We run our own tote stores and pay for every repair ourselves, so I want us to build our own robot for the next ones. It drives along an aisle, takes totes off the racks on either side, brings five of them to the picking station in one trip and puts them back later. We need 300 a year. Aim for a build cost of €25,000 each.

The store is fixed. Aisles are 1.0 m between racks, crossings give a 1.8 m circle to turn in, and nothing may stand higher than 3.3 m. Shelves run from 230 to 2,580 mm above the floor. Totes are 600 x 400 mm, 120 to 330 tall and up to 30 kg. They stand short side out, flush with the shelf edge, with 80 mm between neighbours. The floor is dry concrete, up to 5 mm out of flat under a machine, with code labels on floor and shelves. Some stores are on mezzanines, so 500 kg empty at most. Our chargers are 48 V, with two sprung brushes 100 mm apart and 290 mm up. They reach out 110 mm and press with 50 N each. I want 1.8 m/s on the floor, bottom shelf to top in five seconds, and 5.4 hours of work on a charge. People do walk in there, so ISO 3691-4 applies.

Our technicians work nights with hand tools. A battery swap should take half an hour, and wearing parts should come from a catalogue. We have lasers, press brakes, welding, machining and a paint line. Suppliers nearby do castings, forgings, mouldings in plastic and rubber, extrusions, formed sheet, gears, springs, tube work, printed parts and circuit boards.

# The design

**Getting at both racks and the carried totes**

The aisle sets the plan. Half of it is 500 mm, and a flush tote's far end lies 1,100 mm from the middle. Five totes in a row would make the robot over 2 m long, so they go in a stack. I put five trays between and behind the two columns of a mast, from 562 mm up at a pitch of 411, which leaves room over a 330 mm tote for the next tray and its crossbar.

A fork fixed across the aisle could reach both racks without turning, but it could never reach trays behind the mast; those would need a second mechanism. Turning the whole robot needs a 1.6 m circle, which the aisle doesn't have. So the fork itself turns, on a carriage in front of the mast. With its arms home it sweeps a radius of about 420 mm, inside the chassis' half width of 440. The chassis is 880 wide and fits a circle of 1,600 about the drive axle.

**Reaching a shelf at 230 mm**

This shelf sets the heights under the carriage. The 12 mm base plate lies 28 mm off the floor. Webs on it end at 79, the cover's sunken floor is at 83, and the carriage's pan stops at 89. The fork's tray is 131 above the pan, so it gets down to 220. A frame of 80 mm tube on the same ground clearance would top out at 108 and leave the tray at 249, too high. So the frame is laser-cut S235 plate, welded into a ladder of 10 mm webs. It needs no moulds or dies, which suits the cost aim.

The carriage's two cheeks have to pass under the fork and then rise to the mast. They are 8 mm plate, 37 mm deep under the fork. Fork and tote (730 N at 0.30 m) and platform (265 N at 0.27 m) give 290 N m. Even if one cheek carried it all, 290,000 / (8 x 37²/6) is 159 MPa, against a yield of 235.

**Mast and lift**

I estimate carriage, fork and tote at 113 kg, or 1,109 N. A 2.4 m ball screw of 20 mm diameter and lead would need 2,550 rpm for 0.85 m/s and would whip at about 450. Two steel-cord toothed belts, 25 mm wide, have no such limit. A 1.5 kW servo of 4.8 N m through 15:1 on a 40.7 mm pitch radius gives about 1,550 N after losses. Its brake closes when power goes.

The load hangs 0.58 m ahead of the belts, a moment of about 645 N m. The columns are one aluminium extrusion, 53 x 190, with the belt's channel and the guideway's seat in its section. At 600 lengths a year the die pays, and a column weighs about 24 kg, where 4 mm steel tube of that outline weighs 42. Each has about 14 million mm⁴ fore and aft, so the top leans about 1 mm. Ground steel strips carry the rollers, because aluminium would wear under them. Roller levels are only 150 mm apart, since they must clear the mast's feet at the bottom. That puts 645/0.15/2 = 2,150 N on a roller while the load is central. On the strip's 6 mm edge this presses with about 900 MPa, too much for unhardened C45 to last, so the strips must be hardened. Seen from the nose, grooved rollers locate the right side and plain ones float on the left, so the mast's gauge needn't be exact.

**Turning and reaching**

The fork stands on a sealed crossed-roller ring with a 130 mm bore, which also passes its cable. The gear lies round the ring instead of on it, which saves height. A 200 W servo through 30:1 and 130:26 teeth gives about 80 N m. Fork and tote have about 4 kg m², so reaching 90 degrees a second in 0.3 s takes about 21 N m.

The arms need 850 mm of stroke, more than their own length of about 630, so a single stage would leave its guides. Each arm has a middle stage, pulled by a belt, and an inner stage that a second belt moves twice as far. The fingers reach 1,176 mm from the axis, 76 past a flush tote. The stages run on catalogue 15 mm ball rails. The widest part that enters a rack is 518 mm, so it takes 59 of the 80 mm beside each tote.

The 400 W servo gives 500 N at the middle stage and 250 at the fingers. Dragging 30 kg at a friction of 0.3 takes 88 N at the fingers, or 176 at the middle stage. The tote tray slides out 140 mm, to within 40 mm of the shelf, and two springs hold it there with 125 N, more than the tote's drag. Drawing it home against 238 N brings the worst case to 414 N. The swinging fingers are 6 mm steel blades in bushed blocks, so the pull stays out of their small gearmotors.

**Grip, stopping and tipping**

Laden, the robot is 415 + 180 = 595 kg. Each drive wheel sits on a swing arm with a coil spring of 570 N. Levers of 288 and 150 mm and the unit's weight make that about 1,200 N on the floor. Four casters carry the rest. Pulling away at 1 m/s² takes 595 N plus about 70 N of caster drag, so the floor must give a friction of 0.28. That is 33 N m a wheel, against 34 rated and 95 peak. The wheels move just over 9 mm each way.

A 250 N pull at 2.65 m, with the arms' overhang, tips with about 780 N m. The empty robot holds 4,070 N x 0.306 m = 1,245 N m. The wheel springs bear 2,400 N of it, so the far casters lift at 1,670 x 0.306 = 511 N m: not under a tote's drag, but a jam would rock the fork about 38 mm. At peak current the pull would be 450 N and the moment about 1,310 N m, so the controller holds the drive to its rated current, which gives the 250 N. If that limit fails the robot can fall, so it must be made fail-safe, and the rocking worked out.

**Covers, supply and cables**

The deck and wheel covers are vacuum-formed ABS. Injection tools of that size don't repay at 300 a year. Housing and cowl are folded sheet. A 48 V, 42 Ah battery lies in the tail under a shelf with drives, computer and boards. Copper contacts sit 103 mm ahead of the rear bumper's outermost point, so the brushes press in 7 mm. A camera between the drive wheels reads the floor labels, and one in the fork's mouth reads the shelf labels. Safety scanners at nose and tail ramp the drives down under control, then remove their torque.

The mast cable hangs in an energy chain beside the left column, passes under the ring's seat and comes up through its bore with slack for the turn. Small chains feed the fingers.

**Building and mending it**

The frame is welded, then the column seats are milled and the dowel holes reamed. Lift shaft, columns and wheel units follow, then electrics, carriage, belts and top beam. The fork is built on the bench and set on the carriage, and covers and trays go on last. Bearings, belts, ball rails, casters, motors and reducers are all catalogue items.

**Check against the brief**

- Aisle and crossing: met, 880 wide and a 1,600 circle.
- Height: met, about 2.95 m with the carriage at its top.
- Shelves: met, tray from 220 to 2,615.
- Totes, five a trip, 80 mm gaps: met for size and number, with 21 mm a side to spare. At the top shelf 5 mm of floor over the casters' 1,100 mm base takes 12 of them; placing accuracy to be worked out and tested.
- Speed: met by the drive's rating, 1.8 m/s at 172 of 200 rpm. Lift: met by calculation, about 3.6 s including a creep over the lowest 100 mm.
- Floor: met for travel. A wheel in a 5 mm hollow keeps about 990 N; grip to be tested.
- Mass: 415 kg estimated, to be weighed.
- Charge: 2,016 Wh at an estimated mean of 350 W is 5.8 h, only 7% over and from a new battery, so not shown for an aged one. That needs more capacity or a lower mean; to be tested.
- Charger: met for voltage, position and reach.
- ISO 3691-4: missed at the deck and the left wheel cover and open at the flanks, as told below; the rest is to be tested. An aisle leaves 60 mm beside the robot, not the standard's 0.5 m for people, so the buyer must say how they're kept out. A stop from 1.8 m/s takes 0.36 + 1.62 = 1.98 m, inside a 2.5 m field.
- Battery swap: to be tested. Service cover, rear deck, rear scanner and straps have 14 screws between them, and the scanner stands in the battery's way.
- Wearing parts from a catalogue: missed in part. Bearings, belts, ball rails and casters are, but the lift's guideways, the slewing gears, springs, pivot pins, tray shafts, finger spindles and charging contacts are our own parts. The drive wheels are bought whole, 200 x 50 with the tread on, because a tread bonded to our own hub would be one more wearing part that no catalogue has. Whether a catalogue wheel fits the reducers' 32 mm spigot and six M6 screws on a 50 mm circle has to be checked. Catalogue guideways and gears could change the column's section and cost height under the fork, so a question to the buyer: may all these stay our own parts, held as spares?
- Cost: not costed; it needs quotes to set against the €25,000. Plate frame, shared column die, formed and folded covers and catalogue drives serve it.

Trade-offs I accept: the fork can turn only with its tray above 560 mm, so low shelves cost time. At the bottom shelf it stands in the front scanner's plane, so the wheels stay braked. The wheel covers shade part of the flanks, so on the spot the ends swing at 0.3 m/s at most. That one stays open: they run on 60 mm before braking, and the safety edge is 14 thick, so side sensors must be added.

**A carriage that can trap a hand**

The pan clears the deck by only 6 mm at the bottom and would crush a hand or foot, and the mast chain's bracket comes down to 11 mm over the left wheel cover, so both places need a guard that stops the lift in time all the way down, even where the carriage blocks the front scanner's view. How has to be worked out and tested; the lift has 1.4 s in hand for it.

The model that follows doesn't have this guard yet; it must come before the release.

design.py (build123d, millimetres) builds the pieces and their assembly, and ends with product, the parts list, where each made piece names the folder of its shop programs. Its other words: bodies: what moves as one, the first standing still; joins: how the copies of a body hold; joints: a tree, each at 0 in the pose drawn; stops: copies that meet at the end of a range; couples: gears, screws, belts and cables; followers: pushed along until they touch; rolls: how it runs on the floor; springs: their two ends; order: each copy with the way it comes from, and how far; show: about six seconds of the product at work; along: threaded on before the wire is fixed; planet: wheels on a carrier; bends: pressed aside as the other moves; carries: the load of its use; yearly: how many are made in a year; spec: the ratings, loads, sizes and flows of such a product; drives: what moves each axis; tools: tool points with their payload; unit: two parts of one bought reducer or screw; harnesses: wires and cables with their ends, holds and runs, cut to length. Part 1 of 6:

FILE: design.py
"""Tote-handling warehouse robot: differential chassis, two-column mast, five buffer trays, turning telescopic fork."""
import math
from functools import cache

from build123d import *


# Chassis. The origin lies on the floor between the drive wheels, the nose toward -y.
END_R, HALF_W, CORNER_R = 800, 440, 92  # plan over the bumpers
BUMPER_T, RIM_T, RIM_Z, RIM_H, RIM_END = 14, 8, 34, 25, 170
BASE_Z, BASE_T, BASE_IN, BASE_NOSE = 28, 12, 24, 712
FLOOR = BASE_Z + BASE_T
WEB_T, WEB_TOP, SPINE_X, RAIL_X, RIB_Y = 10, 111, 52, 225, 295  # ladder of upright webs
CASTER_X, CASTER_Y, CASTER_H, CASTER_D, CASTER_TRAIL, CASTER_ROOM, BRIDGE_T = 334, (-520, 580), 100, 75, 28, 144, 8
BRIDGE_LEG, CASTER_PLATE = CASTER_ROOM / 2 + 20, (78, 92)
STAY_Y = (-565, -185, 185, 520)  # stays behind the bumpers' flanks
TREAD, TREAD_T, TREAD_LIFT = (-700, -312), 5, 35  # the plate under the deck's pit
SKIN, GLUE_LINE, SKIRT_Z, SKIRT_IN, DECK_Z, WELL_Z, WELL_X, WELL_LIP = 3, 0.1, 60, 10, 113, 95, 236, 272
PIT_Z, PIT_X, PIT_NOSE, PIT_R, PIT_DRAFT = 83, 279, -696, 180, 18  # the carriage sinks into the well for the racks' bottom shelf
LOW_TOP, TAIL_Z = PIT_Z - SKIN - 1, 133  # the webs under the pit, and the rear deck
DECK_SLOTS, DECK_SLOT_X, DECK_SLOT_W, PANEL_HOLE, SCANNER_HOLE = [(130, -150), (168, -360)], 254, 20, 22.4, 56
SHROUD_X, SHROUD_DEPTH, SHROUD_FRONT, SHROUD_BACK, SHROUD_TOP, ARCH_TOP = 295, 135, -215, 425, 488, 218
ARCH_FRONT, ARCH_R = -130, 40  # ahead of the arch a shroud lies level with the deck, and the cowl comes down over it
TOWER = [(-85, 0), (-85, 423), (-42, SHROUD_TOP), (290, SHROUD_TOP), (333, 423), (333, 0)]
PANEL_T, NOSE_W, NOSE_Y, BROW_Z, SLOPE_Y, HOUSING_Z = 1.5, 210, -52, 421, 150, 505
HOUSING_W, HOUSING_Y, HOUSING_END, HOUSING_FOOT, HOUSING_FALL = 266, 225, 700, 125, 12
HOOD_FOOT, HOOD_TOP, HOOD_Z, HOOD_BROW, HOOD_TOE = 71, 41, 197, -112, -134  # the hood goes into the cowl's recess
TAIL_Y, TAIL_T, CHARGE_Z, BREAKER_AT = 666, 4, 290, (185, 352)  # charging contacts and main breaker
SERVICE_Z, SERVICE_PITCH = 356, 45  # power switch, brake release key and service socket
CAMERA_Z, CAMERA_WINDOW, SENSOR_PLATE_T = 108, (66, 96), 6  # the floor camera's lens is 100 above the floor, where it sees 80 x 120
SCANNER_Z, DEPTH_CAMERA, DEPTH_LIFT = 63, (60, 28, 50), 30  # the front scanner's foot; the camera under the hood
BATTERY, CHOCK_W, CHOCK_H, STRAP_T, STRAP_PAD = (442, 265, 135), 12, 40, 3, (30, 40, 4)  # it slides out between the end rails, over the bumper
BATTERY_Y, BATTERY_Z = RIB_Y + WEB_T + BATTERY[1] / 2, FLOOR + CHOCK_H
CHOCK_END = RIB_Y + WEB_T + BATTERY[1] + STRAP_PAD[2]
SHELF_Z, SHELF_T, SHELF_FRONT, SHELF_BACK = 230, 5, 330, 660  # electrical plate
LACING_BAR, LACING_W, LACING_T, DOOR_Z = (271.5, 315), 20, 3, 403  # the bar that the looms are tied to; where they pass to the columns

# Wheel units
WHEEL_D, WHEEL_W, WHEEL_X, HUB_D, HUB_WEB = 200, 50, 355, 170, 14
WHEEL_SPRING, SPRING_ROD_L = (5, 42, 11, 149), 250  # wire, outside, active coils, free length; the nut starts on the free spring
AXLE_Z = WHEEL_D / 2
SWING_X, SWING_T, PIVOT, PIVOT_D, BOSS_L, LUG_X = 338, 12, (-150, 66), 16, 75.5, 362
SPRING_AT, PAD_Z, PAD_T, SPRING_L, SWING_GAP = (376, 138), 99, 10, 99, 19

# Mast
MAST_Y, MAST_IN, MAST_OUT, MAST_TOP = 70, 282, 335, 2900
MAST_BACK, CHANNEL, FOOT_T, FOOT_STOCK = 260, (125, 225), 12, 15
COLUMN_Z = FLOOR + 8  # the sawn end stands clear of base plate and weld: seat and dowels alone locate a column
GUIDE_Y, GUIDE_W, GUIDE_T, GUIDE_Z, GUIDE_L = 100, 39.6, 6, 215, 2580  # ground from 40 x 6 bright bar
LIFT_Y, LIFT_Z, IDLER_Z, LIFT_BELT_X, LIFT_BELT_W, LIFT_BELT_T = 175, 130, 2850, 288, 25, 2.2
LIFT_TEETH, LIFT_PITCH, LIFT_PULLEY_D = 32, 8, 80  # HTD 8M
CUSHION_D, CUSHION_H, BEAM_Z, BEAM_T, BEAM_ROOM = 25, 30, MAST_TOP, 4, 18
BUFFER_D, BUFFER_H, SEAT_Z, FOOT_STEP = 40, 20, 180, 190  # the lower cushions stop the creeping carriage before its pan meets the pit's floor
DUCT_Z, DUCT_L, DUCT_DEPTH, LAMP_Z, LAMP_GUARD = 497, 988, 40, 1676, (30, 70)
CHAIN_GAP, CHAIN_BRACKET_T = 6, 3  # the chain's bracket stays clear of the column as the left cheek floats and leans under load
CHAIN_RISE, DUCT_SLOT = CHAIN_GAP + CHAIN_BRACKET_T, CHAIN_GAP + 18  # bracket and loom run through the slot between column and duct
TRAYS, TRAY_Z, TRAY_PITCH, TRAY_Y, TRAY_L, TRAY_W, TRAY_T, BAR_W, BAR_H, GUSSET_T = 5, 562, 411, 80, 640, 420, 2, 20, 20, 4
RIDGE_H, RIDGE_CREST, RIDGE_FOOT, TRAY_PLAY = 7, 21, 31, 0.5  # the ridge that keeps a tote in: 20 degrees up, 35 down

PAN_Z, PAN_RIM, PAN_NOSE, PAN_CORNER, PAN_BACK = 2450, 30, (95, -680), -475, -62
PAN_BAY = [(215, PAN_BACK), (95, -205)]  # one half of the bay in the back of pan and platform
CHEEK_X, CHEEK_T, CHEEK_TOP, PLATFORM_Z, PLATFORM_T = 265, 8, 386, 11, 10
CHEEK_EAR = (32, 465)  # it holds the chain's bracket so high that this stays over the shroud with the carriage down
CHEEK_BEAM, CHEEK_NECK, CHEEK_HEEL = 40, (-100, -54), 111  # each cheek passes under the cowl, rises ahead of the wheel's reducer and ends over the mast's foot
ROLLER_D, ROLLER_LEVELS, CLAMP_Z, GROOVE_PLAY = 32, (CHEEK_HEEL + 27, 288), 226, 0.4  # above the pan
CLAMP_SERVICE_Z = 467  # the belt clamps stand here, over the mast's feet, with the carriage on a prop
LIFT_DOWN, LIFT_UP = PAN_Z + CHEEK_HEEL - SEAT_Z - BUFFER_H, BEAM_Z - CUSHION_H - PAN_Z - CHEEK_TOP
SLEW_Y = -410
RING_BORE, RING_D, RING_H, RING_CIRCLES = 130, 205, 25.4, (145, 190)  # crossed-roller ring XSU 080168
MODULE, GEAR_TEETH, PINION_TEETH, GEAR_W, PINION_W, BACKLASH = 2, 130, 26, 20, 15, 0.12
RING_SEAT, SPIGOT_H, HUB_PILOT, REDUCER_PILOT, PILOT_PLAY, SPIGOT_PLAY = 3, 4, 126, 40, 0.16, 0.03  # recesses and spigots that set the gears' centres
PLATFORM_TOP = PAN_Z + PLATFORM_Z + PLATFORM_T
RING_Z, RING_RECESS = PLATFORM_TOP - RING_SEAT, RING_D + PILOT_PLAY
LOOM_ANGLE, LOOM_SLOT, LOOM_TIE = 135, (152, 222), 142  # the mast loom dives through the platform and passes under the ring's seat
SEAT_BORE, PINION_BORE, PINION_KEY = 169, 16, (5, 10.3)
BELT_BACK = LIFT_Y + LIFT_PULLEY_D / 2 + LIFT_BELT_T
BELT_GROOVE = (LIFT_BELT_X - CHEEK_X - CHEEK_T - 0.25, LIFT_BELT_X + LIFT_BELT_W - CHEEK_X - CHEEK_T + 0.25)
BELT_TEETH = [LIFT_PITCH * k for k in range(-6, 7) if k]  # six teeth of each end of the belt
BELT_BLOCK_W, BELT_BLOCK_L, TOOTH_GAP, BELT_PINCH = 52, 110, (5.5, 3.6), 0.2  # HTD 8M gaps; the belt's back stands proud, so the plate squeezes it
PINION_Y = -MODULE * (GEAR_TEETH + PINION_TEETH) / 2

# Fork. Its origin lies on the slew axis under the base plate, and it reaches along +x.
FORK_Z, FORK_T, COWL_T, COWL_LOW, COWL_TOP = PAN_Z + 46, 8, 2, -3, 263
COWL = [(299, 262), (190, 330), (-190, 330), (-280, 262), (-366, 145), (-385, 60)]  # creases of one half
COWL_SEAM, RECESS_W, RECESS_TOP, RECESS_DEPTH = -124, 96, 70, 48
LID_Z = COWL_TOP - COWL_T - FORK_T
STROKE, OUT, BED_OUT, BED_Z = 850, 660, 140, 85  # the arms' stroke, how far they are out, the sliding tray's stroke and height
INNER_Y, INNER_T, MIDDLE_T, ARM_LOW, ARM_TOP = 220, 5, 8, 100, 200
RAIL_H, BLOCK_H, RAIL_Z, MIDDLE_L, MIDDLE_X = 10, 16, 171, 580, 15  # ball rail MGN15
MIDDLE_Y = INNER_Y + INNER_T + BLOCK_H
WALL_Y = MIDDLE_Y + MIDDLE_T + BLOCK_H
MIDDLE_TOP, MIDDLE_H = 188, 50
WALL_BLOCKS, INNER_BLOCKS = (180, 244), (-245, -155)
REACH_X, REACH_IDLER_X, REACH_Z, REACH_BELT_Y, REACH_BELT_W, BELT_T = -280, 265, 40, 205, 15, 1.5
REACH_TEETH, REACH_PITCH, REACH_PULLEY_D, DOUBLER_TEETH, DOUBLER_D = 24, 5, 37, 12, 18  # HTD 5M
DOUBLER_SPAN, DOUBLER_Z, DOUBLER_W, GRIP_X, GRIP_L, TAKE_UP = 555, 191, 9, (250, -225), 34, 8
AXLE_SEATS = {5: 10.9, 8: 9.9}  # how deep the idlers' shoulder screws stand in their reamed seats, by diameter
LINK_X, LINK_W, LINK_T, LINK_TOP = -223, 40, 4, 154  # connecting plates with the arms home
RIB_W, RIB_T, BEARER_T, SADDLE_X = 15, 4, 5, 84.5
BED_BACK = LINK_X - LINK_W / 2 - RIB_W
BED_SHAFT_Y, BED_SHAFT_Z, BED_SHAFT, BED_BUSHES = 85, 65, (-215, 280), (-85.5, 114.5)
BED_BUFFER = (10.4, 20, 8)  # a ring on each guide shaft catches the tray as its springs run it out
BED_SPRING, BED_SPRING_L, BED_SPRING_Y, BED_SPRING_Z = (2.5, 26, 76, 235), 390, 46, 62  # they pull; the length is with the tray out
HOOK_HOLE, HOOK_OFFSET, SPRING_ANCHOR_T, HOOK_X = 5, 1, 4, BED_BACK + RIB_W  # each hook bears on its hole's edge
BED_MOUTH, BED_RAMP = 298, (22, 8)  # a tote that stands low rides up the mouth, folded down 20 degrees
FINGER_Y, FINGER_Z, FINGER_X, FINGER_MOTOR_X, FINGER_BLOCK_X = 240, 122, 326, 232, 305.7
FINGER_PIN_D, FINGER_PIN_R, FINGER_PIN_DEPTH = 4, 11, 10  # each finger is homed against its stop pin
FINGER_BUSH_D, SPINDLE_D, JOURNAL_D, FINGER_SQUARE, SPINDLE_SQUARE, FINGER_THREAD = 12, 18, 11.95, 8, 7.96, (5, 15)
TOTE_ROOM, PUSHER_T = 625, 3  # between pusher and fingers: a 600 tote, up to 3.5 degrees askew
FINGER_T, FINGER_MOTOR_L, SPINDLE_X = 6, 160, FINGER_MOTOR_X + 11
REACH_BELT_TOP = REACH_Z + REACH_PULLEY_D / 2 + BELT_T
GRIP_T = BLOCK_H + (MIDDLE_T - DOUBLER_D) / 2
REACH_MOTOR_Y, FORK_FRONT, BEARING_Y, IDLER_POST_Y, IDLER_POST_T, POST_FEET = 145, 292, 189, 182, 20, (-13, 13)

# Cross shafts: diameter, diameter of the pulleys' seats, the two shoulders, end, end screw
LIFT_SHAFT = (24.98, 21.98, (LIFT_BELT_X - 2,) * 2, LIFT_BELT_X + LIFT_BELT_W + 1.5, 6)
# The reach shaft runs in the reducer's own bearings at one end, and in a post 310 away at the other
REACH_SHAFT = (14.98, 12, (BEARING_Y + 10, BEARING_Y + 4), REACH_BELT_Y + REACH_BELT_W + 1.5, 4)
# Pins with a groove for a DIN 6799 clip 12: diameter, start of the groove
CLIP_D, CLIP_W, IDLER_SEAT = 12, 1.35, LIFT_BELT_X - 2.1 - MAST_IN
PIVOT_PIN, IDLER_PIN = (PIVOT_D - 0.06, LUG_X - MAST_IN + 2 * WEB_T + 0.3), (14.96, IDLER_SEAT + LIFT_BELT_W + 4.3)
HUB_H, HUB_BORE, HUB_RIM = FORK_Z - RING_Z - RING_H, 116, 163
SPINDLE_SHOULDER, SPINDLE_SEAT, SPINDLE_L = FINGER_BLOCK_X - 1.1 - SPINDLE_X, FINGER_X - SPINDLE_X, FINGER_X + FINGER_T - 0.2 - SPINDLE_X

# DIN 6885 keys on the cross shafts: width, length, floor from the axis, place along the shaft
LIFT_KEYS = [(8, 63, 8.5, 0), *((6, 20, 7.5, s * (LIFT_BELT_X + LIFT_BELT_W / 2)) for s in (1, -1))]
REACH_KEYS = [(5, 40, 4.5, REACH_MOTOR_Y), *((4, 12, 3.5, s * (REACH_BELT_Y + 5)) for s in (1, -1))]

# Servo frames: flange, pilot, bolt circle, screw, shaft, shaft length, body length
SERVOS = {"wheel": (80, 70, 90, 6, 19, 35, 150), "lift": (110, 95, 130, 8, 19, 40, 200), "fork": (60, 50, 70, 5, 14, 30, 125)}
# Right-angle reducers: side of the case, distance from the output axis to the motor face, foot screw, foot screw pitch
ANGLE_BOXES = {"lift": (100, 110, 8, 76), "slew": (64, 90, 5, 48), "reach": (64, 64, 5, 48)}
WHEEL_RATIO, LIFT_RATIO, SLEW_RATIO, REACH_RATIO = 15, 15, 30, 10
WHEEL_REDUCER_L = 98

PITCH = {3: 0.5, 4: 0.7, 5: 0.8, 6: 1, 8: 1.25, 10: 1.5, 12: 1.75}
CLEAR = {3: 3.4, 4: 4.5, 5: 5.5, 6: 6.6, 8: 9, 10: 11, 12: 13.5}
X, Y, Z = Vector(1, 0, 0), Vector(0, 1, 0), Vector(0, 0, 1)
SIDES = (1, -1)
CENTRE = [(0, 0)]
CUT = Mode.SUBTRACT


def grid(us, vs):
    return [(u, v) for u in us for v in vs]


def square(du, dv, u=0, v=0):
    return grid((u + du / 2, u - du / 2), (v - dv / 2, v + dv / 2))


def circle(d, count, start=0, u=0, v=0):
    turns = [math.radians(start + 360 * k / count) for k in range(count)]
    return [(u + d / 2 * math.cos(a), v + d / 2 * math.sin(a)) for a in turns]


def shifted(spots, du, dv):
    return [(u + du, v + dv) for u, v in spots]


def about_v(half):
    """Half an outline and its mirror image in the second axis."""
    return [*half, *((-p[0], *p[1:]) for p in reversed(half))]


def about_u(half):
    """Half an outline and its mirror image in the first axis."""
    return [*half, *((p[0], -p[1], *p[2:]) for p in reversed(half))]


# Hole patterns that two pieces share
CASTERS = grid((CASTER_X, -CASTER_X), CASTER_Y)
CASTER_HOLES = square(60, 72)
DECK_POSTS = about_v([(395, -250), (395, -385), (296, -625)])
TAIL_POSTS = about_v([(403, 452), (290, 692)])
TREAD_POSTS = grid((185, -185), (-345, -590))
STOP_AT, BUTTONS_AT = (352, -642), [(-342, -395), (-338, -345)]
REAR_STOP_AT, AERIALS = (-352, 460), about_v([(150, 736)])
FRONT_SCANNER, REAR_SCANNER, DEPTH_AT = (-352, -648), (0, 738), (0, -102)
SENSOR_HOLES = [(38, 0), (-38, 0)]
LAMP_ANGLE, LAMP_SWEEP, STRIP_Z = 11, 10, (72, 85)
SHROUD_HOLES = [(243, 400), (243, 270), (-178, 84)]
HOOD_HOLES = grid((15, -15), [HOOD_Z - 18])
HOUSING_HOLES = grid((450, 630), [SHELF_Z - 22])
NOSE_HOLES, NOSE_GAP = grid((238, -238), LACING_BAR[1:]), LACING_BAR[0] - LACING_W / 2 - HOUSING_Y - PANEL_T
SHELF_POSTS = grid((244, -244), (345, 645))
STRAPS, STRAP_HOLES = (100, -100), grid([0], (-25, -9))
TAIL_HOLES, BREAKER_HOLES = grid((-100, 0, 100), [648]), [(0, 28), (0, -28)]
INSULATOR_HOLES, CONTACTS, CONTACT_HOLES = square(230, 60), (50, -50), [(22, 0), (-22, 0)]
SERVICE_HOLES = grid((-SERVICE_PITCH, 0, SERVICE_PITCH), [SERVICE_Z])
DRIVES_AT, DRIVE_HOLES = [(185, 412), (-185, 412), (0, 412)], [(0, 67), (0, -67)]
CONTACTOR_AT, SMALL_HOLES = (92, 410), [(0, 42), (0, -42)]
COMPUTER_AT, CONVERTER_AT, SAFETY_AT, POWER_BOARD_AT = (-190, 565), (210, 565), (-52, 567), (95, 567)
BOARD_SIZES, BOARD_T, BOARD_LIFT = {"Safety board": (140, 130), "Power board": (120, 130), "Fork board": (120, 100)}, 1.6, 8
BOARD_HOLES = {name: square(w - 10, h - 10) for name, (w, h) in BOARD_SIZES.items()}
RESISTOR_AT, EARTH_AT = (-170, 228), (0, 335)
REDUCER_HOLES, HUB_HOLES = circle(108, 6, 30), circle(50, 6)
FOOT_HOLES = [(GUIDE_Y, 65), (GUIDE_Y, 115), (GUIDE_Y, 150), (243, 70), (243, 215), (243, 360)]
FOOT_DOWELS, DOWEL_D, DOWEL_SEAT, FOOT_TOOLING_HOLES = [(GUIDE_Y, 90), (243, 290)], 8, 7.98, grid([282], (80, 280))
FLANGE_HOLES = [(49.5, 0), (-49.5, 0)]  # UCFL205
GUIDE_HOLES = [40 + 250 * k for k in range(11)]
IDLER_HOLES = grid((GUIDE_Y + 3, 243), (IDLER_Z - 20, IDLER_Z + 20))
BEAM_HOLES = about_v([(MAST_IN + 6, GUIDE_Y), (MAST_IN + 6, 243), (322, MAST_BACK - 5)])
CUSHION_AT, BUFFER_AT = (CHEEK_X + CHEEK_T / 2, 72), (244, 86)
DUCT_HOLES = grid([229], (DUCT_Z + 60, DUCT_Z + DUCT_L / 2, DUCT_Z + DUCT_L - 60))
BEACON_Y, BEACON_Z, BEACON_HOLES = 156, 1495, grid([0], (12, 132))
HOME_HOLES, LIFT_HOME_AT, LIFT_HOME_LIFT, REACH_HOME_AT = [(14, 0), (-14, 0)], (235, 55), 100, (LINK_X, -250)
TRAY_LEVELS = [TRAY_Z + TRAY_PITCH * k for k in range(TRAYS)]
BAR_HOLES, GUSSET_HOLE = (322, 302, -302, -322), (302, -44)
TRAY_HOLES = grid((110, 460), [16])
ROLLERS = grid((GUIDE_Y - (GUIDE_W + ROLLER_D) / 2, GUIDE_Y + (GUIDE_W + ROLLER_D) / 2), ROLLER_LEVELS)
BELT_BLOCK_HOLES = grid([LIFT_Y + LIFT_PULLEY_D / 2 - 11], (CLAMP_Z - 32, CLAMP_Z + 32))  # the arms' rails pass between their heads
LIFT_CLAMP_HOLES = grid((4, 46), (-44, 0, 44))
PAN_NOSE_HOLES, PAN_SIDE_HOLES = (48, -48), (-380, -120)
CHAIN_BRACKET_HOLES, BRACKET_TIE, EAR_TIE, CHEEK_TIE, NECK_TIE = grid([2], (424, 451)), (56, 461), (12, 385), (20, 250), (-68, 92)
CHEEK_SLOT, CHEEK_SLOT_ANGLE = (-30, 146), 55  # the mast loom passes through the left cheek, under the arms' way
SLEW_STOP_R, SLEW_STOP_ANGLE, SLEW_STOP_H, GEAR_HOLES = 200, 12, 20, circle(230, 6)
SLEW_STOPS = about_v(circle(2 * SLEW_STOP_R, 1, SLEW_STOP_ANGLE))
WALL_SCREWS = (-230, -110, 110, 230)
BLOCK_HOLES = square(25, 25)  # MGN15H
RAIL_HOLES = grid([-260 + 80 * k for k in range(7)], [0])
LINK_HOLES = grid((-42, 42), [146])
GRIP_HOLES = grid((-10, 10), [DOUBLER_Z + 14])
JACK_HOLE, TENSION_GRIP_X = [(DOUBLER_Z + 5, 4.5)], GRIP_X[0] - GRIP_L - TAKE_UP
REACH_CLAMP_HOLES = square(26, 26)
SADDLE_HOLES = about_u([(SADDLE_X, BED_SHAFT_Y + d) for d in POST_FEET])
BUSH_HOLES = square(21, 28)  # SC10UU
SPRING_BRACKET_HOLES = grid((237, 255), [17])
PUSHER_HOLES = grid([-278], (132, 188))
COWL_SIDE_HOLES, COWL_BACK_HOLES = grid([-116], (18, 239)), grid((30, -30), (FORK_T / 2, LID_Z + FORK_T / 2))
COWL_TOP_HOLES = grid((-157, -60, 150), [312])
SEAM_POST = (-130, 320)
LID_HOLES = about_u([*grid(WALL_SCREWS, [WALL_Y + FORK_T / 2]), SEAM_POST])
FORK_DRIVE_AT, FORK_BOARD_AT, FORK_CAMERA_X, FORK_CAMERA_LIFT = (130, 148), (-140, -130), 280, 12
FORK_DRIVE_HOLES = [(77, 26), (-77, -28)]
TOTE_SENSOR_X, TOTE_SENSOR_LIFT = -345, 80
REACH_STOPS = grid((LINK_X - LINK_W / 2 - 8, LINK_X + LINK_W / 2 + STROKE / 2 + 8), [85])
FINGER_BLOCK_HOLES = grid((FINGER_MOTOR_X + 5, FINGER_BLOCK_X + 10), (FINGER_Z + 10, FINGER_Z - 10))
FINGER_MOTOR_HOLES = [(11, 0), (-11, 0)]

# Energy chains: the mast's two runs and the heights of its anchors; the arms' anchors with the arms home
CHAIN_W, MAST_CHAIN_W, CHAIN_Y, CHAIN_FOOT_Z, CHAIN_HEAD_Z, ARM_CHAIN_X, ANCHOR_HOLES = 14, 18, (91, 209), 1510, 422, 205, (12, 21)
ANCHOR_H, MAST_ANCHOR_H, MAST_CHAIN_GRIP = CHAIN_W / 2 + 2, MAST_CHAIN_W / 2 + 2, 11.7
ARM_CHAIN_Y, ARM_CHAIN_Z, CHAIN_GUIDE_T = INNER_Y + INNER_T + ANCHOR_H, 99, 2

# The boards' plugs: kind, place, and nets from pin 1 on
CAN, IO = ["CANH", "CANL"], "+24V_IO"
MINI_FIT_PITCH, MINI_FIT_PEG = 4.2, 10.05
FINGER_NETS = [[f"{arm}_M1", f"{arm}_M2", "+3V3", "GND", f"{arm}_A", f"{arm}_B"] for arm in ("LEFT", "RIGHT")]
DRIVE_NETS = ["+24V", "GND", *CAN, "STO_A", "RUN_A", "+24V_SAFE", "RUN_B", "STO_B"]
WHEEL_NETS = [[*DRIVE_NETS, "FREE_WHEELS", f"SLOW_AHEAD_{hand}", f"SLOW_ASTERN_{hand}"] for hand in "RL"]
SCANNER_NETS = [["+24V_SCAN", "GND", f"{end}_A", f"{end}_B", f"SLOW_{way}_R", f"SLOW_{way}_L", field] for end, way, field in (("FRONT", "AHEAD", "TURN"), ("REAR", "ASTERN", "DOCK"))]
STOP_NETS = [[f"STOP_{channel}{n + k}" for channel in "AB" for k in (0, 1)] for n in range(1, 5)]  # front edge, rear button, rear edge, release key
PLUGS = {  # plugs that are alike have like pins, so no swap bypasses a stop
    "Power board": {
        "J1": ("M5 terminal", (-3, -52), ["+48V"]), "J2": ("M5 terminal", (46, 44), ["GND"]), "J3": ("M5 terminal", (32, -52), ["+48V_SAFE"]),
        "J4": ("XT60", (10, 42), ["GND", "+48V_RIGHT"]), "J5": ("XT60", (-15, 42), ["GND", "+48V_LEFT"]), "J6": ("M5 terminal", (-25, -52), ["+48V_LIFT"]),
        "J7": ("Mini-Fit", (-40, 41), ["+48V_FORK", "GND"]), "J8": ("XT30", (12, -31), ["GND", "+48V_AUX"]), "J9": ("M5 terminal", (-45, -48), ["GND"])},
    "Safety board": {
        "J1": ("Mini-Fit", (60, 38), ["+24V_IN", "+24V_IN", "GND", "GND"]), "J2": ("Micro-Fit", (-58, 0), ["+24V_PC", "GND", *CAN]),
        "J3": ("Micro-Fit", (33, -50), WHEEL_NETS[0]), "J4": ("Micro-Fit", (-23, -50), WHEEL_NETS[1]), "J5": ("Micro-Fit", (10.5, -50), [*DRIVE_NETS, ""]),
        "J6": ("JST XH", (-47, 54), ["WAKE1", "WAKE2", *CAN]),
        "J7": ("Micro-Fit", (-48, -50), ["+24V_FORK", "GND", "STO_A", "CANH", "STO_B", "", IO, "FREE_ARMS", "GND", "RUN_A", "CANL", "", "", "BEACON"]),
        "J8": ("Micro-Fit", (53, -50), ["+24V_SAFE", "GND", "OPEN", "ALL_OPEN", "", ""]),
        "J9": ("Micro-Fit", (12, 54), [IO, "STOP_A1", "+24V_SCAN", "STOP_B1", "READY", "RESET", IO, "PAUSE", IO, "LAMP_R", IO, "LAMP_L", *STOP_NETS[0]]),
        "J10": ("Micro-Fit", (-22, 54), [*STOP_NETS[1], *STOP_NETS[2], "WAKE1", "WAKE2", *STOP_NETS[3], "RELEASE", "FREE_WHEELS", "RELEASE", "FREE_ARMS", "+24V_SERVICE", "GND"]),
        "J11": ("Micro-Fit", (61, -32), [IO, "BEACON"]), "J12": ("JST XH", (-5.5, -50), [IO, "GND", "HOME"]),
        "J13": ("JST XH", (-57, -30), SCANNER_NETS[0]), "J14": ("JST XH", (-57, 38), SCANNER_NETS[1])},
    "Fork board": {  # the thick looms leave level with the board, far under the sliding tray
        "J1": ("Mini-Fit angled", (-30, 33.5), ["+48V_FORK", "GND", "STO_A", "CANH", "STO_B", "", "+24V_FORK", "GND", "RUN_A", "CANL", "GND", "FREE_ARMS"]),
        "J2": ("Mini-Fit angled", (0, 33.5), ["+48V_FORK", "GND", "STO_A", "CANH", "STO_B", "+24V_FORK", "FREE_ARMS", "RUN_A", "CANL", "+24V_SAFE2"]),
        "J3": ("Micro-Fit", (26, 8), [*FINGER_NETS[0], *FINGER_NETS[1], "+24V_FORK", "GND", *CAN]), "J4": ("Micro-Fit", (-53, -3), ["+24V_FORK", "GND", "HOME", ""]),
        "J5": ("JST XH", (-51, 28), ["+24V_FORK", "GND", "TOTE"])},
}


def face_at(origin, normal, x_dir=None):
    return Plane(origin, z_dir=normal) if x_dir is None else Plane(origin, x_dir, normal)


def on_x(x):
    """A plane across x, with y and z as its axes."""
    return Plane.YZ.offset(x)


def on_y(y):
    """A plane across y, with x and z as its axes; it looks toward -y."""
    return Plane.XZ.offset(-y)


def on_z(z):
    return Plane.XY.offset(z)


def outline(corners, plane=Plane.XY):
    """A closed sketch through (u, v) corners; a third number rounds that corner."""
    with BuildSketch(plane) as sketch:
        with BuildLine():
            Polyline(*(c[:2] for c in corners), close=True)
        make_face()
        for u, v, r in (c for c in corners if len(c) > 2):
            fillet(sketch.vertices().sort_by_distance((u, v, 0))[0], r)
    return sketch.sketch


def plate(corners, thickness, plane=Plane.XY, mode=Mode.ADD):
    extrude(outline(corners, plane), thickness, dir=plane.z_dir, mode=mode)


def oblong(u0, u1, v0, v1, r=0):
    return [(u, v, r) if r else (u, v) for u, v in ((u0, v0), (u1, v0), (u1, v1), (u0, v1))]


def block(x0, x1, y0, y1, z0, z1, mode=Mode.ADD):
    with Locations(((x0 + x1) / 2, (y0 + y1) / 2, (z0 + z1) / 2)):
        Box(abs(x1 - x0), abs(y1 - y0), abs(z1 - z0), mode=mode)


def boss(d, start, end, spots=CENTRE, plane=Plane.XY, mode=Mode.ADD):
    """Cylinders at the spots of a plane, from start to end along its normal."""
    with Locations(*(plane.location * Pos(u, v, (start + end) / 2) for u, v in spots)):
        Cylinder(d / 2, abs(end - start), mode=mode)


def bore(d, start, end, spots=CENTRE, plane=Plane.XY):
    boss(d, start, end, spots, plane, CUT)


def tapped(m, mouth, end, spots=CENTRE, plane=Plane.XY):
    """Blind threads from mouth to end, with the core hole three pitches deeper."""
    bore(m, mouth, end, spots, plane)
    bore(m - PITCH[m], end, end + math.copysign(3 * PITCH[m], end - mouth), spots, plane)


def countersunk(m, mouth, end, spots, plane=Plane.XY):
    """Seats for ISO 10642 heads."""
    turn = Rot(0, 0, 0) if mouth > end else Rot(180, 0, 0)
    with Locations(*(plane.location * Pos(u, v, mouth) * turn for u, v in spots)):
        CounterSinkHole(CLEAR[m] / 2, 1.12 * m, abs(mouth - end), counter_sink_angle=90)


def slots(length, width, start, end, spots, angle=0, plane=Plane.XY):
    with BuildSketch(plane.offset(start)) as sketch:
        with Locations(*spots):
            SlotOverall(length, width, rotation=angle)
    extrude(sketch.sketch, end - start, dir=plane.z_dir, mode=CUT)


def turned(profile, mode=Mode.ADD):
    """A body of revolution about z through (diameter, z) corners."""
    revolve(outline([(p[0] / 2, *p[1:]) for p in profile], Plane.XZ), Axis.Z, mode=mode)


def hexagon(across, start, end, mode=Mode.ADD):
    plate(circle(across / math.cos(math.pi / 6), 6), end - start, on_z(start), mode)


def strip(line, t, r):
    """Corners of a folded section: the sheet lies t to the left of the line, and bends with inside radius r."""
    ways = [(Vector(*b) - Vector(*a)).normalized() for a, b in zip(line, line[1:])]
    near, far = [], []
    for k, p in enumerate(line):
        a, b = ways[max(k - 1, 0)], ways[min(k, len(ways) - 1)]
        q = Vector(*p) + Z.cross(a + b) * (t / (1 + a.dot(b)))
        radii = ((), ()) if k in (0, len(ways)) else ((r + t,), (r,)) if a.cross(b).Z > 0 else ((r,), (r + t,))
        near.append((*p, *radii[0]))
        far.append((q.X, q.Y, *radii[1]))
    return near + far[::-1]


def folded(line, t, r, plane, length):
    plate(strip(line, t, r), length, plane)


def inset(corners, by):
    """A counter-clockwise outline moved inward."""
    return [p[:2] for p in strip([corners[-1], *corners, corners[0]], by, 1)[:len(corners) + 2:-1]][1:]


def plan(by, z):
    """The chassis seen from above, so far inside the bumpers' outside."""
    with BuildSketch(on_z(z)) as sketch:
        Circle(END_R - by)
        Rectangle(2 * (HALF_W - by), 3 * END_R, mode=Mode.INTERSECT)
        fillet(sketch.vertices(), CORNER_R - by)
    return sketch.sketch


# ---------------------------------------------------------------- Covers

def pit_form(wall):
    """The hollow that takes the carriage's pan, or that and the skin round it."""
    out = wall * math.tan(math.radians(45 - PIT_DRAFT / 2))
    with BuildPart() as form:
        extrude(outline(about_v([(PIT_X + out, PIT_NOSE - out, PIT_R + out), (PIT_X + out, 100)]), on_z(PIT_Z - wall)), 50, dir=Z, taper=-PIT_DRAFT)
        fillet(form.faces().sort_by(Axis.Z)[0].edges(), 5 + wall)
    return form.part


def deck_form(wall):
    """The front deck as a solid, or the room under its skin."""
    top, well, lean = DECK_Z - wall, WELL_Z - wall, wall / 6
    with BuildPart() as form:
        extrude(plan(SKIRT_IN + wall - 1, SKIRT_Z - 12), top - SKIRT_Z + 12, taper=5)
        plate([(-600, top + 20), (-600, top), (-672, top, 200 - wall), (-800, top - 15), (-800, top + 20)], 1000, on_x(-500), CUT)
        plate(about_v([(WELL_X + lean, well, 20 + wall), (2 * WELL_LIP - WELL_X + lean, 2 * top - well)]), 1700, on_y(850), CUT)
        block(-500, 500, NOSE_Y + 50, 900, 0, 200, CUT)
        skirt = {e for f in form.faces() if 0.01 < f.normal_at().Z < 0.5 for e in f.edges()}
        fillet([e for f in form.faces() if f.normal_at().Z > 0.5 for e in f.edges() if e in skirt], 7 - 0.8 * wall)
        add(pit_form(wall), mode=CUT)
        sides = {e for f in form.faces() if abs(f.normal_at().Z - math.sin(math.radians(PIT_DRAFT))) < 0.001 for e in f.edges()}
        fillet([e for f in form.faces() if f.normal_at().Z > 0.8 and f.center().Z > well - 1 for e in f.edges() if e in sides], 5 - wall)
    return form.part


def make_deck_cover():
    with BuildPart() as part:
        add(deck_form(0))
        add(deck_form(SKIN), mode=CUT)
        block(-500, 500, -900, NOSE_Y + PANEL_T, SKIRT_Z, 200, Mode.INTERSECT)
        for notch in deck_notches():
            plate(notch, 200, mode=CUT)
        for length, y in DECK_SLOTS:  # vents along the sides of the pit
            slots(length, DECK_SLOT_W, 0, 200, grid((DECK_SLOT_X, -DECK_SLOT_X), [y]), 90)
        bore(PANEL_HOLE, WELL_Z, 200, [STOP_AT, *BUTTONS_AT])  # IEC 60947 22 mm panel holes
        bore(SCANNER_HOLE, WELL_Z, 200, [FRONT_SCANNER])
        plate(depth_camera_hole(), 200, mode=CUT)
        bore(CLEAR[5], WELL_Z, 200, DECK_POSTS)
        for s in SIDES:  # for the lamp strips' plugs
            bore(8, END_R - 30, END_R, [(0, sum(STRIP_Z) / 2)], Plane.XZ.rotated((0, 0, s * LAMP_ANGLE)))
    return part.part


def depth_camera_hole():
    (x, y), w, d = DEPTH_AT, DEPTH_CAMERA[0] / 2 + 3, DEPTH_CAMERA[1] / 2 + 4
    return oblong(x - w, x + w, y - d, y + d, 7)


def deck_notches():
    return [oblong(s * (SHROUD_X - SKIN - 1), s * 480, SHROUD_FRONT - 1, NOSE_Y + 20, 7) for s in SIDES]


def tail_form(wall):
    with BuildPart() as form:
        extrude(plan(SKIRT_IN + wall - 1, SKIRT_Z - 12), TAIL_Z - wall - SKIRT_Z + 12, taper=5)
        fillet(form.faces().sort_by(Axis.Z)[-1].edges(), 12 - wall)
        block(-500, 500, -900, SHROUD_BACK - 60, 0, 200, CUT)
    return form.part


def tail_notch():
    return oblong(-HOUSING_W - 3, HOUSING_W + 3, 350, HOUSING_END + 3, 7)


def make_rear_cover():
    with BuildPart() as part:
        add(tail_form(0))
        add(tail_form(SKIN), mode=CUT)
        block(-500, 500, SHROUD_BACK + 1, 900, SKIRT_Z, 200, Mode.INTERSECT)
        plate(tail_notch(), 200, mode=CUT)
        bore(SCANNER_HOLE, 120, 200, [REAR_SCANNER])
        bore(PANEL_HOLE, 120, 200, [REAR_STOP_AT])
        bore(CLEAR[12], 120, 200, AERIALS)
        bore(CLEAR[5], 120, 200, TAIL_POSTS)
    return part.part


def shroud_form(wall, hand):
    """Wheel arch and tower, lying on their open side: x runs along the robot, y up and z outward."""
    foot, within = on_z(-10), wall - 10 * math.tan(math.radians(3))
    with BuildPart() as arch:
        corners = [(SHROUD_FRONT, -60), (SHROUD_BACK, -60), (SHROUD_BACK, ARCH_TOP), (ARCH_FRONT, ARCH_TOP), (ARCH_FRONT, DECK_Z), (SHROUD_FRONT, DECK_Z)]
        radii = [(), (), (90 - within,), (ARCH_R - within,), (6 + within,), (22 - within,)]
        extrude(outline([(*p, *r) for p, r in zip(inset(corners, within), radii)], foot), SHROUD_DEPTH + 10 - wall, dir=Z, taper=3)
        fillet(arch.faces().sort_by(Axis.Z)[-1].edges(), 10 - wall)
    with BuildPart() as tower:
        extrude(outline(inset(TOWER[::-1], within), foot), SHROUD_DEPTH - 22 - 0.45 * wall, dir=Z, taper=3)
        extrude(tower.faces().sort_by(Axis.Z)[-1], 30 - 0.55 * wall, taper=46)
        fillet([e for e in tower.edges() if e.center().Z > 1 and e.center().Y > 50], 8 - wall)
    with BuildPart() as form:
        add([arch.part, tower.part])
        if hand < 0:
            mirror(about=Plane.YZ, mode=Mode.REPLACE)
    return form.part


def shroud_notch(hand):
    """Where column and cable duct pass through the top, in x and z."""
    return oblong(hand * (MAST_Y - 3), hand * (MAST_BACK + 3), -30, MAST_OUT + DUCT_DEPTH + 2 - SHROUD_X, 7)


def shroud(hand):
    with BuildPart() as part:
        add(shroud_form(0, hand))
        add(shroud_form(SKIN, hand), mode=CUT)
        block(-500, 500, SKIRT_Z, 600, 0, 200, Mode.INTERSECT)
        plate(shroud_notch(hand), 40, on_y(SHROUD_TOP + 10), CUT)
        bore(CLEAR[5], 100, 200, [(hand * y, z) for y, z in SHROUD_HOLES])
    return part.part


def make_right_shroud():
    return shroud(1)


def make_left_shroud():
    return shroud(-1)


def make_shroud_front_panel():
    with BuildPart() as part:
        plate([(ARCH_FRONT, DECK_Z + 2), (-100, DECK_Z + 2), (-65, WHEEL_D + 4, 60), (MAST_Y - 3, WHEEL_D + 4), (MAST_Y - 3, SHROUD_TOP), TOWER[2], TOWER[1],
               (TOWER[0][0], ARCH_TOP), (ARCH_FRONT, ARCH_TOP, ARCH_R)], SKIN)
    return part.part


def make_shroud_rear_panel():
    with BuildPart() as part:
        plate([(MAST_BACK + 3, HOUSING_FOOT), (SHROUD_BACK, HOUSING_FOOT), (SHROUD_BACK, ARCH_TOP, 90), (TOWER[5][0], ARCH_TOP), TOWER[4],
               TOWER[3], (MAST_BACK + 3, SHROUD_TOP)], SKIN)
        plate(oblong(200, 284, DOOR_Z - 18, DOOR_Z + 18, 6), SKIN, mode=CUT)  # cable way
    return part.part


def nose_section():
    return strip([(HOUSING_Y, HOUSING_Z), (SLOPE_Y, HOUSING_Z), (NOSE_Y, BROW_Z), (NOSE_Y, PIT_Z + 0.5)], PANEL_T, 3)


def make_housing_front():
    with BuildPart() as part:
        plate(nose_section(), 2 * NOSE_W, on_x(-NOSE_W))
        bore(CLEAR[4], -5, 5, HOOD_HOLES, on_y(NOSE_Y))
        slots(22, 3, -5, 5, grid((-105, 105), (178, 188, 198, 208)), plane=on_y(NOSE_Y))  # air inlets beside the hood
    return part.part


def make_housing_cheek():
    with BuildPart() as part:
        brow, ridge, end = nose_section()[5:]
        plate([(brow[0], SEAT_Z), (HOUSING_Y, SEAT_Z), end, ridge, brow], PANEL_T)
    return part.part


def make_housing_shell():
    """Sides and roof; the roof falls toward the tail. With its back it comes off rearward, under the lowest tray, and lays the electrics open."""
    fall = math.radians(HOUSING_FALL)
    square_to_roof = face_at((0, HOUSING_Y, HOUSING_Z), (0, -math.cos(fall), math.sin(fall)), X)
    length = (HOUSING_END + 1.5 - HOUSING_Y) / math.cos(fall)
    eaves = [tuple(square_to_roof.from_local_coords((0, -8, -s)))[1:] for s in (length, 1)]
    with BuildPart() as part:
        folded(about_v([(HOUSING_W, -8), (HOUSING_W, 0)]), PANEL_T, 3, square_to_roof.offset(-length), length - 1)
        for x in (-HOUSING_W, HOUSING_W - PANEL_T):  # cut back at the mast's screws and cables
            plate([*eaves, (HOUSING_Y, DOOR_Z + 20), (286, DOOR_Z + 20, 6), (286, HOUSING_FOOT), (HOUSING_END, HOUSING_FOOT)], PANEL_T, on_x(x))
        bore(CLEAR[5], -300, 300, HOUSING_HOLES, on_x(0))
        slots(70, 5, -300, 300, grid((490, 580), range(290, 360, 14)), plane=on_x(0))  # air outlets
    return part.part


def under_roof(y):
    fall = math.radians(HOUSING_FALL)
    return HOUSING_Z - (y - HOUSING_Y) * math.tan(fall) - PANEL_T / math.cos(fall) - 0.05


def make_housing_shoulder():
    w = HOUSING_W - PANEL_T - 1
    with BuildPart() as part:
        plate(about_v([(NOSE_W - 6, HOUSING_Z - 25, 10), (NOSE_W - 6, 225), (w, 225), (w, under_roof(HOUSING_Y + PANEL_T) - 0.5, 3)]), PANEL_T)
        bore(CLEAR[5], 0, PANEL_T, NOSE_HOLES)
    return part.part


def make_housing_back():
    w = HOUSING_W - PANEL_T
    with BuildPart() as part:
        plate(about_v([(w, HOUSING_FOOT), (w, under_roof(HOUSING_END), 3)]), PANEL_T)
        plate(oblong(-105, 105, CHARGE_Z - 35, CHARGE_Z + 35, 8), PANEL_T, mode=CUT)
        slots(70, 40, 0, PANEL_T, [BREAKER_AT])  # a hand reaches the main breaker
        slots(2 * SERVICE_PITCH + 60, 42, 0, PANEL_T, [(0, SERVICE_Z)])
        plate(oblong(-32, 32, 0, HOUSING_FOOT + 26, 6), PANEL_T, mode=CUT)  # passes over the rear scanner
    return part.part

def make_sensor_hood():
    foot, neck = PIT_Z + 0.5, HOOD_TOP - 4
    rise = Vector(0, HOOD_BROW - HOOD_TOE, HOOD_Z - foot)
    visor = face_at((0, HOOD_TOE, foot), X.cross(rise), X).offset(-PANEL_T)
    with BuildPart() as part:
        folded(about_v([(HOOD_FOOT, foot + 0.5), (HOOD_TOP, HOOD_Z)]), PANEL_T, PANEL_T, on_y(NOSE_Y - 5), 130)
        plate([(0, 0), (0, 300), (HOOD_BROW + 4, 300), (HOOD_BROW + 4, HOOD_Z - 4), (HOOD_BROW, HOOD_Z - 14), (HOOD_TOE + 2.5, foot), (HOOD_TOE + 2.5, 0)],
              200, on_x(-100), Mode.INTERSECT)
        folded([(NOSE_Y, HOOD_Z - 30), (NOSE_Y, HOOD_Z), (HOOD_BROW, HOOD_Z), (HOOD_TOE, foot)], PANEL_T, PANEL_T, on_x(-neck), 2 * neck)
        plate(about_v([(HOOD_FOOT, 0), (HOOD_TOP + 2, rise.length - 7)]), PANEL_T, visor)
        plate(about_v([(42, 5, 2), (37, 37, 2)]), PANEL_T, visor, CUT)  # the depth camera's window
        bore(5.4, -5, 5, HOOD_HOLES, on_y(NOSE_Y))  # for M4 clinch nuts
    return part.part


def make_cowl_back():
    seam, side = COWL_SEAM - 0.25, COWL[1][1]
    with BuildPart() as part:
        folded(about_u([(seam, side), *COWL[2:]]), COWL_T, 4, on_z(COWL_LOW), COWL_TOP - COWL_LOW)
        for s in SIDES:  # a tab at each end lies on the lid
            block(seam, -177, s * 320, s * 340, COWL_TOP - 8, 300, CUT)
            folded([(s * side, COWL_TOP - 10), (s * side, COWL_TOP), (s * 302, COWL_TOP)][::s], COWL_T, 2, on_x(-174), seam + 174)
            bore(CLEAR[4], LID_Z, 300, [(x, s * y) for x, y in COWL_TOP_HOLES[:1]])
        bore(CLEAR[4], -400, -370, COWL_BACK_HOLES, on_x(0))
    return part.part


def cowl_side(hand):
    seam, (lip, crease) = COWL_SEAM + 0.25, COWL[:2]
    along = (Vector(*lip) - Vector(*crease)).normalized()
    toe = Vector(*lip) + along * 22
    with BuildPart() as part:
        folded([(toe.X, toe.Y), crease, (seam, crease[1])], COWL_T, 4, on_z(COWL_LOW), COWL_TOP - COWL_LOW)
        plate(oblong(0, 50, 38, 300), 20, face_at(lip, along.cross(Z), along).offset(-10), CUT)  # the arms' way out
        block(seam, 177, 320, 340, COWL_TOP - 8, 300, CUT)
        folded([(crease[1], COWL_TOP - 10), (crease[1], COWL_TOP), (302, COWL_TOP)], COWL_T, 2, on_x(seam), 174 - seam)
        plate(oblong(-RECESS_W, RECESS_W, -30, RECESS_TOP, 2), 20, on_y(340), CUT)
        bore(CLEAR[5], -10, 10, COWL_SIDE_HOLES, on_y(crease[1]))
        bore(CLEAR[4], LID_Z, 300, COWL_TOP_HOLES[1:])
        if hand < 0:
            mirror(about=Plane.XZ, mode=Mode.REPLACE)
    return part.part


def make_left_cowl():
    return cowl_side(1)


def make_right_cowl():
    return cowl_side(-1)


def make_cowl_recess():
    """The recess behind the notch in each side, which comes down over the sensor hood; z points out of the fork."""
    w, top, depth = RECESS_W + COWL_T, RECESS_TOP + COWL_T, RECESS_DEPTH
    with BuildPart() as part:
        folded([(-w, depth), (-w, 0), (w, 0), (w, depth)], COWL_T, 2, on_y(top - 5), top - 25)
        folded([(20, 0), (top, 0), (top, depth)], COWL_T, 2, on_x(5 - w), 2 * w - 10)
    return part.part


# ---------------------------------------------------------------- Welded frame

def make_base_plate():
    with BuildPart() as part:
        with BuildSketch():
            Circle(BASE_NOSE)
            Rectangle(2 * HALF_W, END_R, align=(Align.CENTER, Align.MIN))
            add(plan(BASE_IN, 0), mode=Mode.INTERSECT)
        extrude(amount=BASE_T)
        for s in SIDES:  # wheel wells
            plate(about_u([(s * 450, 110), (s * 336, 110, 6), (s * 336, 66), (s * 324, 66, 6)]), BASE_T, mode=CUT)
        bore(CASTER_ROOM, 0, BASE_T, CASTERS)
        w, d = (size / 2 for size in CAMERA_WINDOW)
        plate(oblong(-w, w, -d, d, 6), BASE_T, mode=CUT)  # the floor camera looks through here
        bore(12, 0, BASE_T, about_v([SPRING_AT]))
        bore(6, 0, BASE_T, [EARTH_AT])
        bore(5, 0, BASE_T, DECK_POSTS + TAIL_POSTS + TREAD_POSTS)
        bore(4, 0, BASE_T, shifted(SENSOR_HOLES, *DEPTH_AT) + shifted(SENSOR_HOLES, *REAR_SCANNER) + shifted([p[::-1] for p in SMALL_HOLES], *RESISTOR_AT))
    return part.part


def rail(top, cable_way):
    tip = math.sqrt((END_R - BUMPER_T - RIM_T) ** 2 - (RAIL_X + WEB_T) ** 2)
    with BuildPart() as part:
        plate([(RIB_Y + WEB_T, FLOOR), (tip, FLOOR), (tip, RIM_Z + RIM_H), (tip - 20, top), (RIB_Y + WEB_T, top)], WEB_T)
        plate(oblong(610, 680, cable_way, 150, 10), WEB_T, mode=CUT)
    return part.part


def make_front_rail():
    return rail(LOW_TOP, 56)


def make_end_rail():
    return rail(WEB_TOP, 75)


def make_front_rib():
    with BuildPart() as part:
        plate(about_v([(HALF_W - BUMPER_T - RIM_T, FLOOR), (HALF_W - BUMPER_T - RIM_T, LOW_TOP, 6)]), WEB_T)
        for s in SIDES:  # cable ways
            plate(oblong(s * 130, s * 170, 58, 150, 10), WEB_T, mode=CUT)
    return part.part


def make_cross_rib():
    with BuildPart() as part:
        plate(about_v([(HALF_W - BUMPER_T - RIM_T, FLOOR), (HALF_W - BUMPER_T - RIM_T, WEB_TOP, 6)]), WEB_T)
        for s in SIDES:  # cable ways
            plate(oblong(s * 110, s * 190, 70, 150, 10), WEB_T, mode=CUT)
    return part.part


def shaft_notch(width):
    slots(200, width, -FOOT_STOCK, FOOT_STOCK, [(LIFT_Y, LIFT_Z + 100 - width / 2)], 90)


def make_spine():
    pitch = ANGLE_BOXES["lift"][3]
    with BuildPart() as part:
        plate([(-RIB_Y, FLOOR), (RIB_Y, FLOOR), (RIB_Y, WEB_TOP), (232, 185, 8), (118, 185, 8), (50, WEB_TOP), (-34, WEB_TOP), (NOSE_Y + 6, LOW_TOP, 6), (-RIB_Y, LOW_TOP)], WEB_T)
        shaft_notch(44)
        bore(CLEAR[8], 0, WEB_T, square(pitch, pitch, LIFT_Y, LIFT_Z))
        slots(60, 24, 0, WEB_T, [(10, 70)])  # the depth camera's cable way
    return part.part


def make_camera_plate():
    with BuildPart() as part:
        plate(oblong(-SPINE_X, SPINE_X, -32, 32), SENSOR_PLATE_T)
        bore(44, 0, SENSOR_PLATE_T)
        bore(4, 0, SENSOR_PLATE_T, SENSOR_HOLES)
    return part.part


def make_scanner_plate():
    """Reaches forward from the leg of the left front caster's bridge."""
    leg = CASTER_Y[0] - BRIDGE_LEG - FRONT_SCANNER[1]
    with BuildPart() as part:
        plate([(-46, -13, 8), (46, -13, 8), (46, leg), (-18, leg), (-46, 12, 8)], SENSOR_PLATE_T)
        bore(4, 0, SENSOR_PLATE_T, SENSOR_HOLES)
    return part.part


def foot_blank(hand):
    """As it is welded in, with stock on the side toward the column."""
    low = 0 if hand > 0 else FOOT_T - FOOT_STOCK
    through = (low, low + FOOT_STOCK)
    with BuildPart() as part:
        plate([(64, FLOOR), (RIB_Y, FLOOR), (RIB_Y, 300), (MAST_BACK, 385, 6), (226, 385, 6), (226, FOOT_STEP, 8), (64, FOOT_STEP)], FOOT_STOCK, on_z(low))
        shaft_notch(32)
        bore(CLEAR[10], *through, FOOT_HOLES)
        bore(CLEAR[6], *through, FOOT_TOOLING_HOLES)
        bore(12, *through, shifted(FLANGE_HOLES, LIFT_Y, LIFT_Z))
    return part.part


def column_seat():
    return oblong(50, MAST_BACK + 8, COLUMN_Z - 2, 400, 9)


def mast_foot(hand):
    """On the welded frame both columns' seats are milled square to the base plate, and the dowel holes are reamed in line."""
    with BuildPart() as part:
        add(foot_blank(hand))
        plate(column_seat(), hand * FOOT_STOCK, on_z(FOOT_T if hand > 0 else 0), CUT)
        bore(DOWEL_SEAT, 0, FOOT_T, FOOT_DOWELS)
    return part.part


def make_right_mast_foot():
    return mast_foot(1)


def make_left_mast_foot():
    return mast_foot(-1)


def make_cushion_seat():
    """Its inner edge also carries the housing's nose."""
    foot, inner = MAST_IN - FOOT_T, NOSE_W - 6
    with BuildPart() as part:
        plate([(inner, 49, 4), (MAST_IN - 2, 49, 4), (MAST_IN - 2, 63), (foot, 63), (foot, 108), (inner, 108, 4)], WEB_T)
        bore(8, 0, WEB_T, [BUFFER_AT])
        bore(4, 0, WEB_T, shifted(HOME_HOLES, *LIFT_HOME_AT))
    return part.part


def make_pivot_web():
    with BuildPart() as part:
        plate([(-RIB_Y, FLOOR), (-60, FLOOR), (-82, LOW_TOP, 8), (-RIB_Y, LOW_TOP)], WEB_T)
        bore(PIVOT_D, 0, WEB_T, [PIVOT])
    return part.part


def make_pivot_lug():
    with BuildPart() as part:
        plate([(-190, FLOOR), (-118, FLOOR), (-130, 96, 8), (-190, 96, 8)], WEB_T)
        bore(PIVOT_D, 0, WEB_T, [PIVOT])
        bore(5, 0, WEB_T, SHROUD_HOLES[2:])
    return part.part


def make_caster_bridge():
    top = CASTER_H + BRIDGE_T
    with BuildPart() as part:
        folded(about_v([(BRIDGE_LEG, FLOOR), (BRIDGE_LEG, top)]), BRIDGE_T, 10, on_x(-CASTER_PLATE[0] / 2), CASTER_PLATE[0])
        bore(8, CASTER_H, top, CASTER_HOLES)
    return part.part


def band(outer, thickness):
    """Round one end of the chassis, so far inside the bumper's outside."""
    extrude(plan(outer, 0), RIM_H)
    extrude(plan(outer + thickness, 0), RIM_H, mode=CUT)
    block(-500, 500, -RIM_END, 900, 0, RIM_H, CUT)


def make_bumper_rim():
    with BuildPart() as part:
        band(BUMPER_T, RIM_T)
        bore(12, -2, RIM_T + 2, [(0, RIM_H / 2)], on_y(BUMPER_T + RIM_T - END_R))  # for the safety edge's socket
    return part.part


def make_rim_stay():
    rim, top = HALF_W - BUMPER_T - RIM_T, RIM_Z + RIM_H - 3
    with BuildPart() as part:
        plate([(rim - 22, FLOOR), (rim, FLOOR), (rim, top), (rim - 12, top)], WEB_T)
    return part.part


def make_tread_plate():
    """Takes a foot or a dropped tote off the deck's skin."""
    with BuildPart() as part:
        plate(oblong(4 - RAIL_X, RAIL_X - 4, *TREAD, 10), TREAD_T)
        countersunk(5, TREAD_T, 0, TREAD_POSTS)
    return part.part


def make_shelf_post():
    length = SHELF_Z - SHELF_T - FLOOR
    with BuildPart() as part:
        boss(16, 0, length)
        tapped(6, length, length - 14)
    return part.part


def make_lacing_bar():
    with BuildPart() as part:
        with BuildSketch():
            RectangleRounded(LACING_W, LACING_W, LACING_T + 1)
            RectangleRounded(LACING_W - 2 * LACING_T, LACING_W - 2 * LACING_T, 1, mode=CUT)
        extrude(amount=MAST_IN - FOOT_T, both=True)
        bore(5, 0, -LACING_W / 2, [(0, x) for x, _ in NOSE_HOLES], on_x(0))
    return part.part


def make_battery_chock():
    """A runner for the battery; the origin is on top of its rear end."""
    with BuildPart() as part:
        block(-CHOCK_W / 2, CHOCK_W / 2, 10 - BATTERY[1], 0, -CHOCK_H, 0)
        tapped(6, 0, 15, STRAP_HOLES, on_y(0))
    return part.part


# ---------------------------------------------------------------- Wheel units and chassis fittings

def make_swing_arm():
    with BuildPart() as part:
        plate([(-174, 42, 14), (-144, 42), (-90, 47), (0, 31, 68), (118, 82), (160, 82, 6), (160, 126, 6), (118, 126), (0, 176, 68), (-60, 151), (-120, 94, 20), (-174, 90, 14)], SWING_T)
        bore(90.2, 0, SWING_T, [(0, AXLE_Z)])  # the reducer's pilot
        bore(CLEAR[6], 0, SWING_T, shifted(REDUCER_HOLES, 0, AXLE_Z))
        bore(32.2, 0, SWING_T, [PIVOT])
    return part.part


def make_swing_boss():
    with BuildPart() as part:
        turned([(19, 0), (31, 0), (32, 0.5), (32, BOSS_L - 0.5), (31, BOSS_L), (19, BOSS_L), (18, BOSS_L - 0.5), (18, 0.5)])
    return part.part


def make_spring_pad():
    with BuildPart() as part:
        plate(about_u([(SWING_X + SWING_T - SPRING_AT[0], 22), (24, 22, 8)]), PAD_T)
        slots(22, 15, 0, PAD_T, CENTRE, 90)
    return part.part


def clipped_end(d, groove):
    return [(d, groove), (CLIP_D, groove), (CLIP_D, groove + CLIP_W), (d, groove + CLIP_W), (d, groove + 4), (d - 2, groove + 5), (0, groove + 5)]


def make_pivot_pin():
    with BuildPart() as part:
        turned([(0, -4), (22, -4), (22, 0), (PIVOT_PIN[0], 0), *clipped_end(*PIVOT_PIN)])
    return part.part


def make_wheel_hub():
    """The core of the bought drive wheel, with the bore and holes that the reducer's flange needs."""
    with BuildPart() as part:
        turned([(33, 0), (HUB_D - 2, 0), (HUB_D, 1), (HUB_D, WHEEL_W - 1), (HUB_D - 2, WHEEL_W), (HUB_D - 22, WHEEL_W), (HUB_D - 30, HUB_WEB), (32, HUB_WEB), (32, 0.5)])
        bore(CLEAR[6], 0, HUB_WEB, HUB_HOLES)
    return part.part


def make_wheel_spring():
    return make_ring(WHEEL_SPRING[1] - 2 * WHEEL_SPRING[0], WHEEL_SPRING[1], SPRING_L)


def make_spring_cap():
    with BuildPart() as part:
        boss(46, 0, 6)
        bore(CLEAR[12], 0, 6)
    return part.part
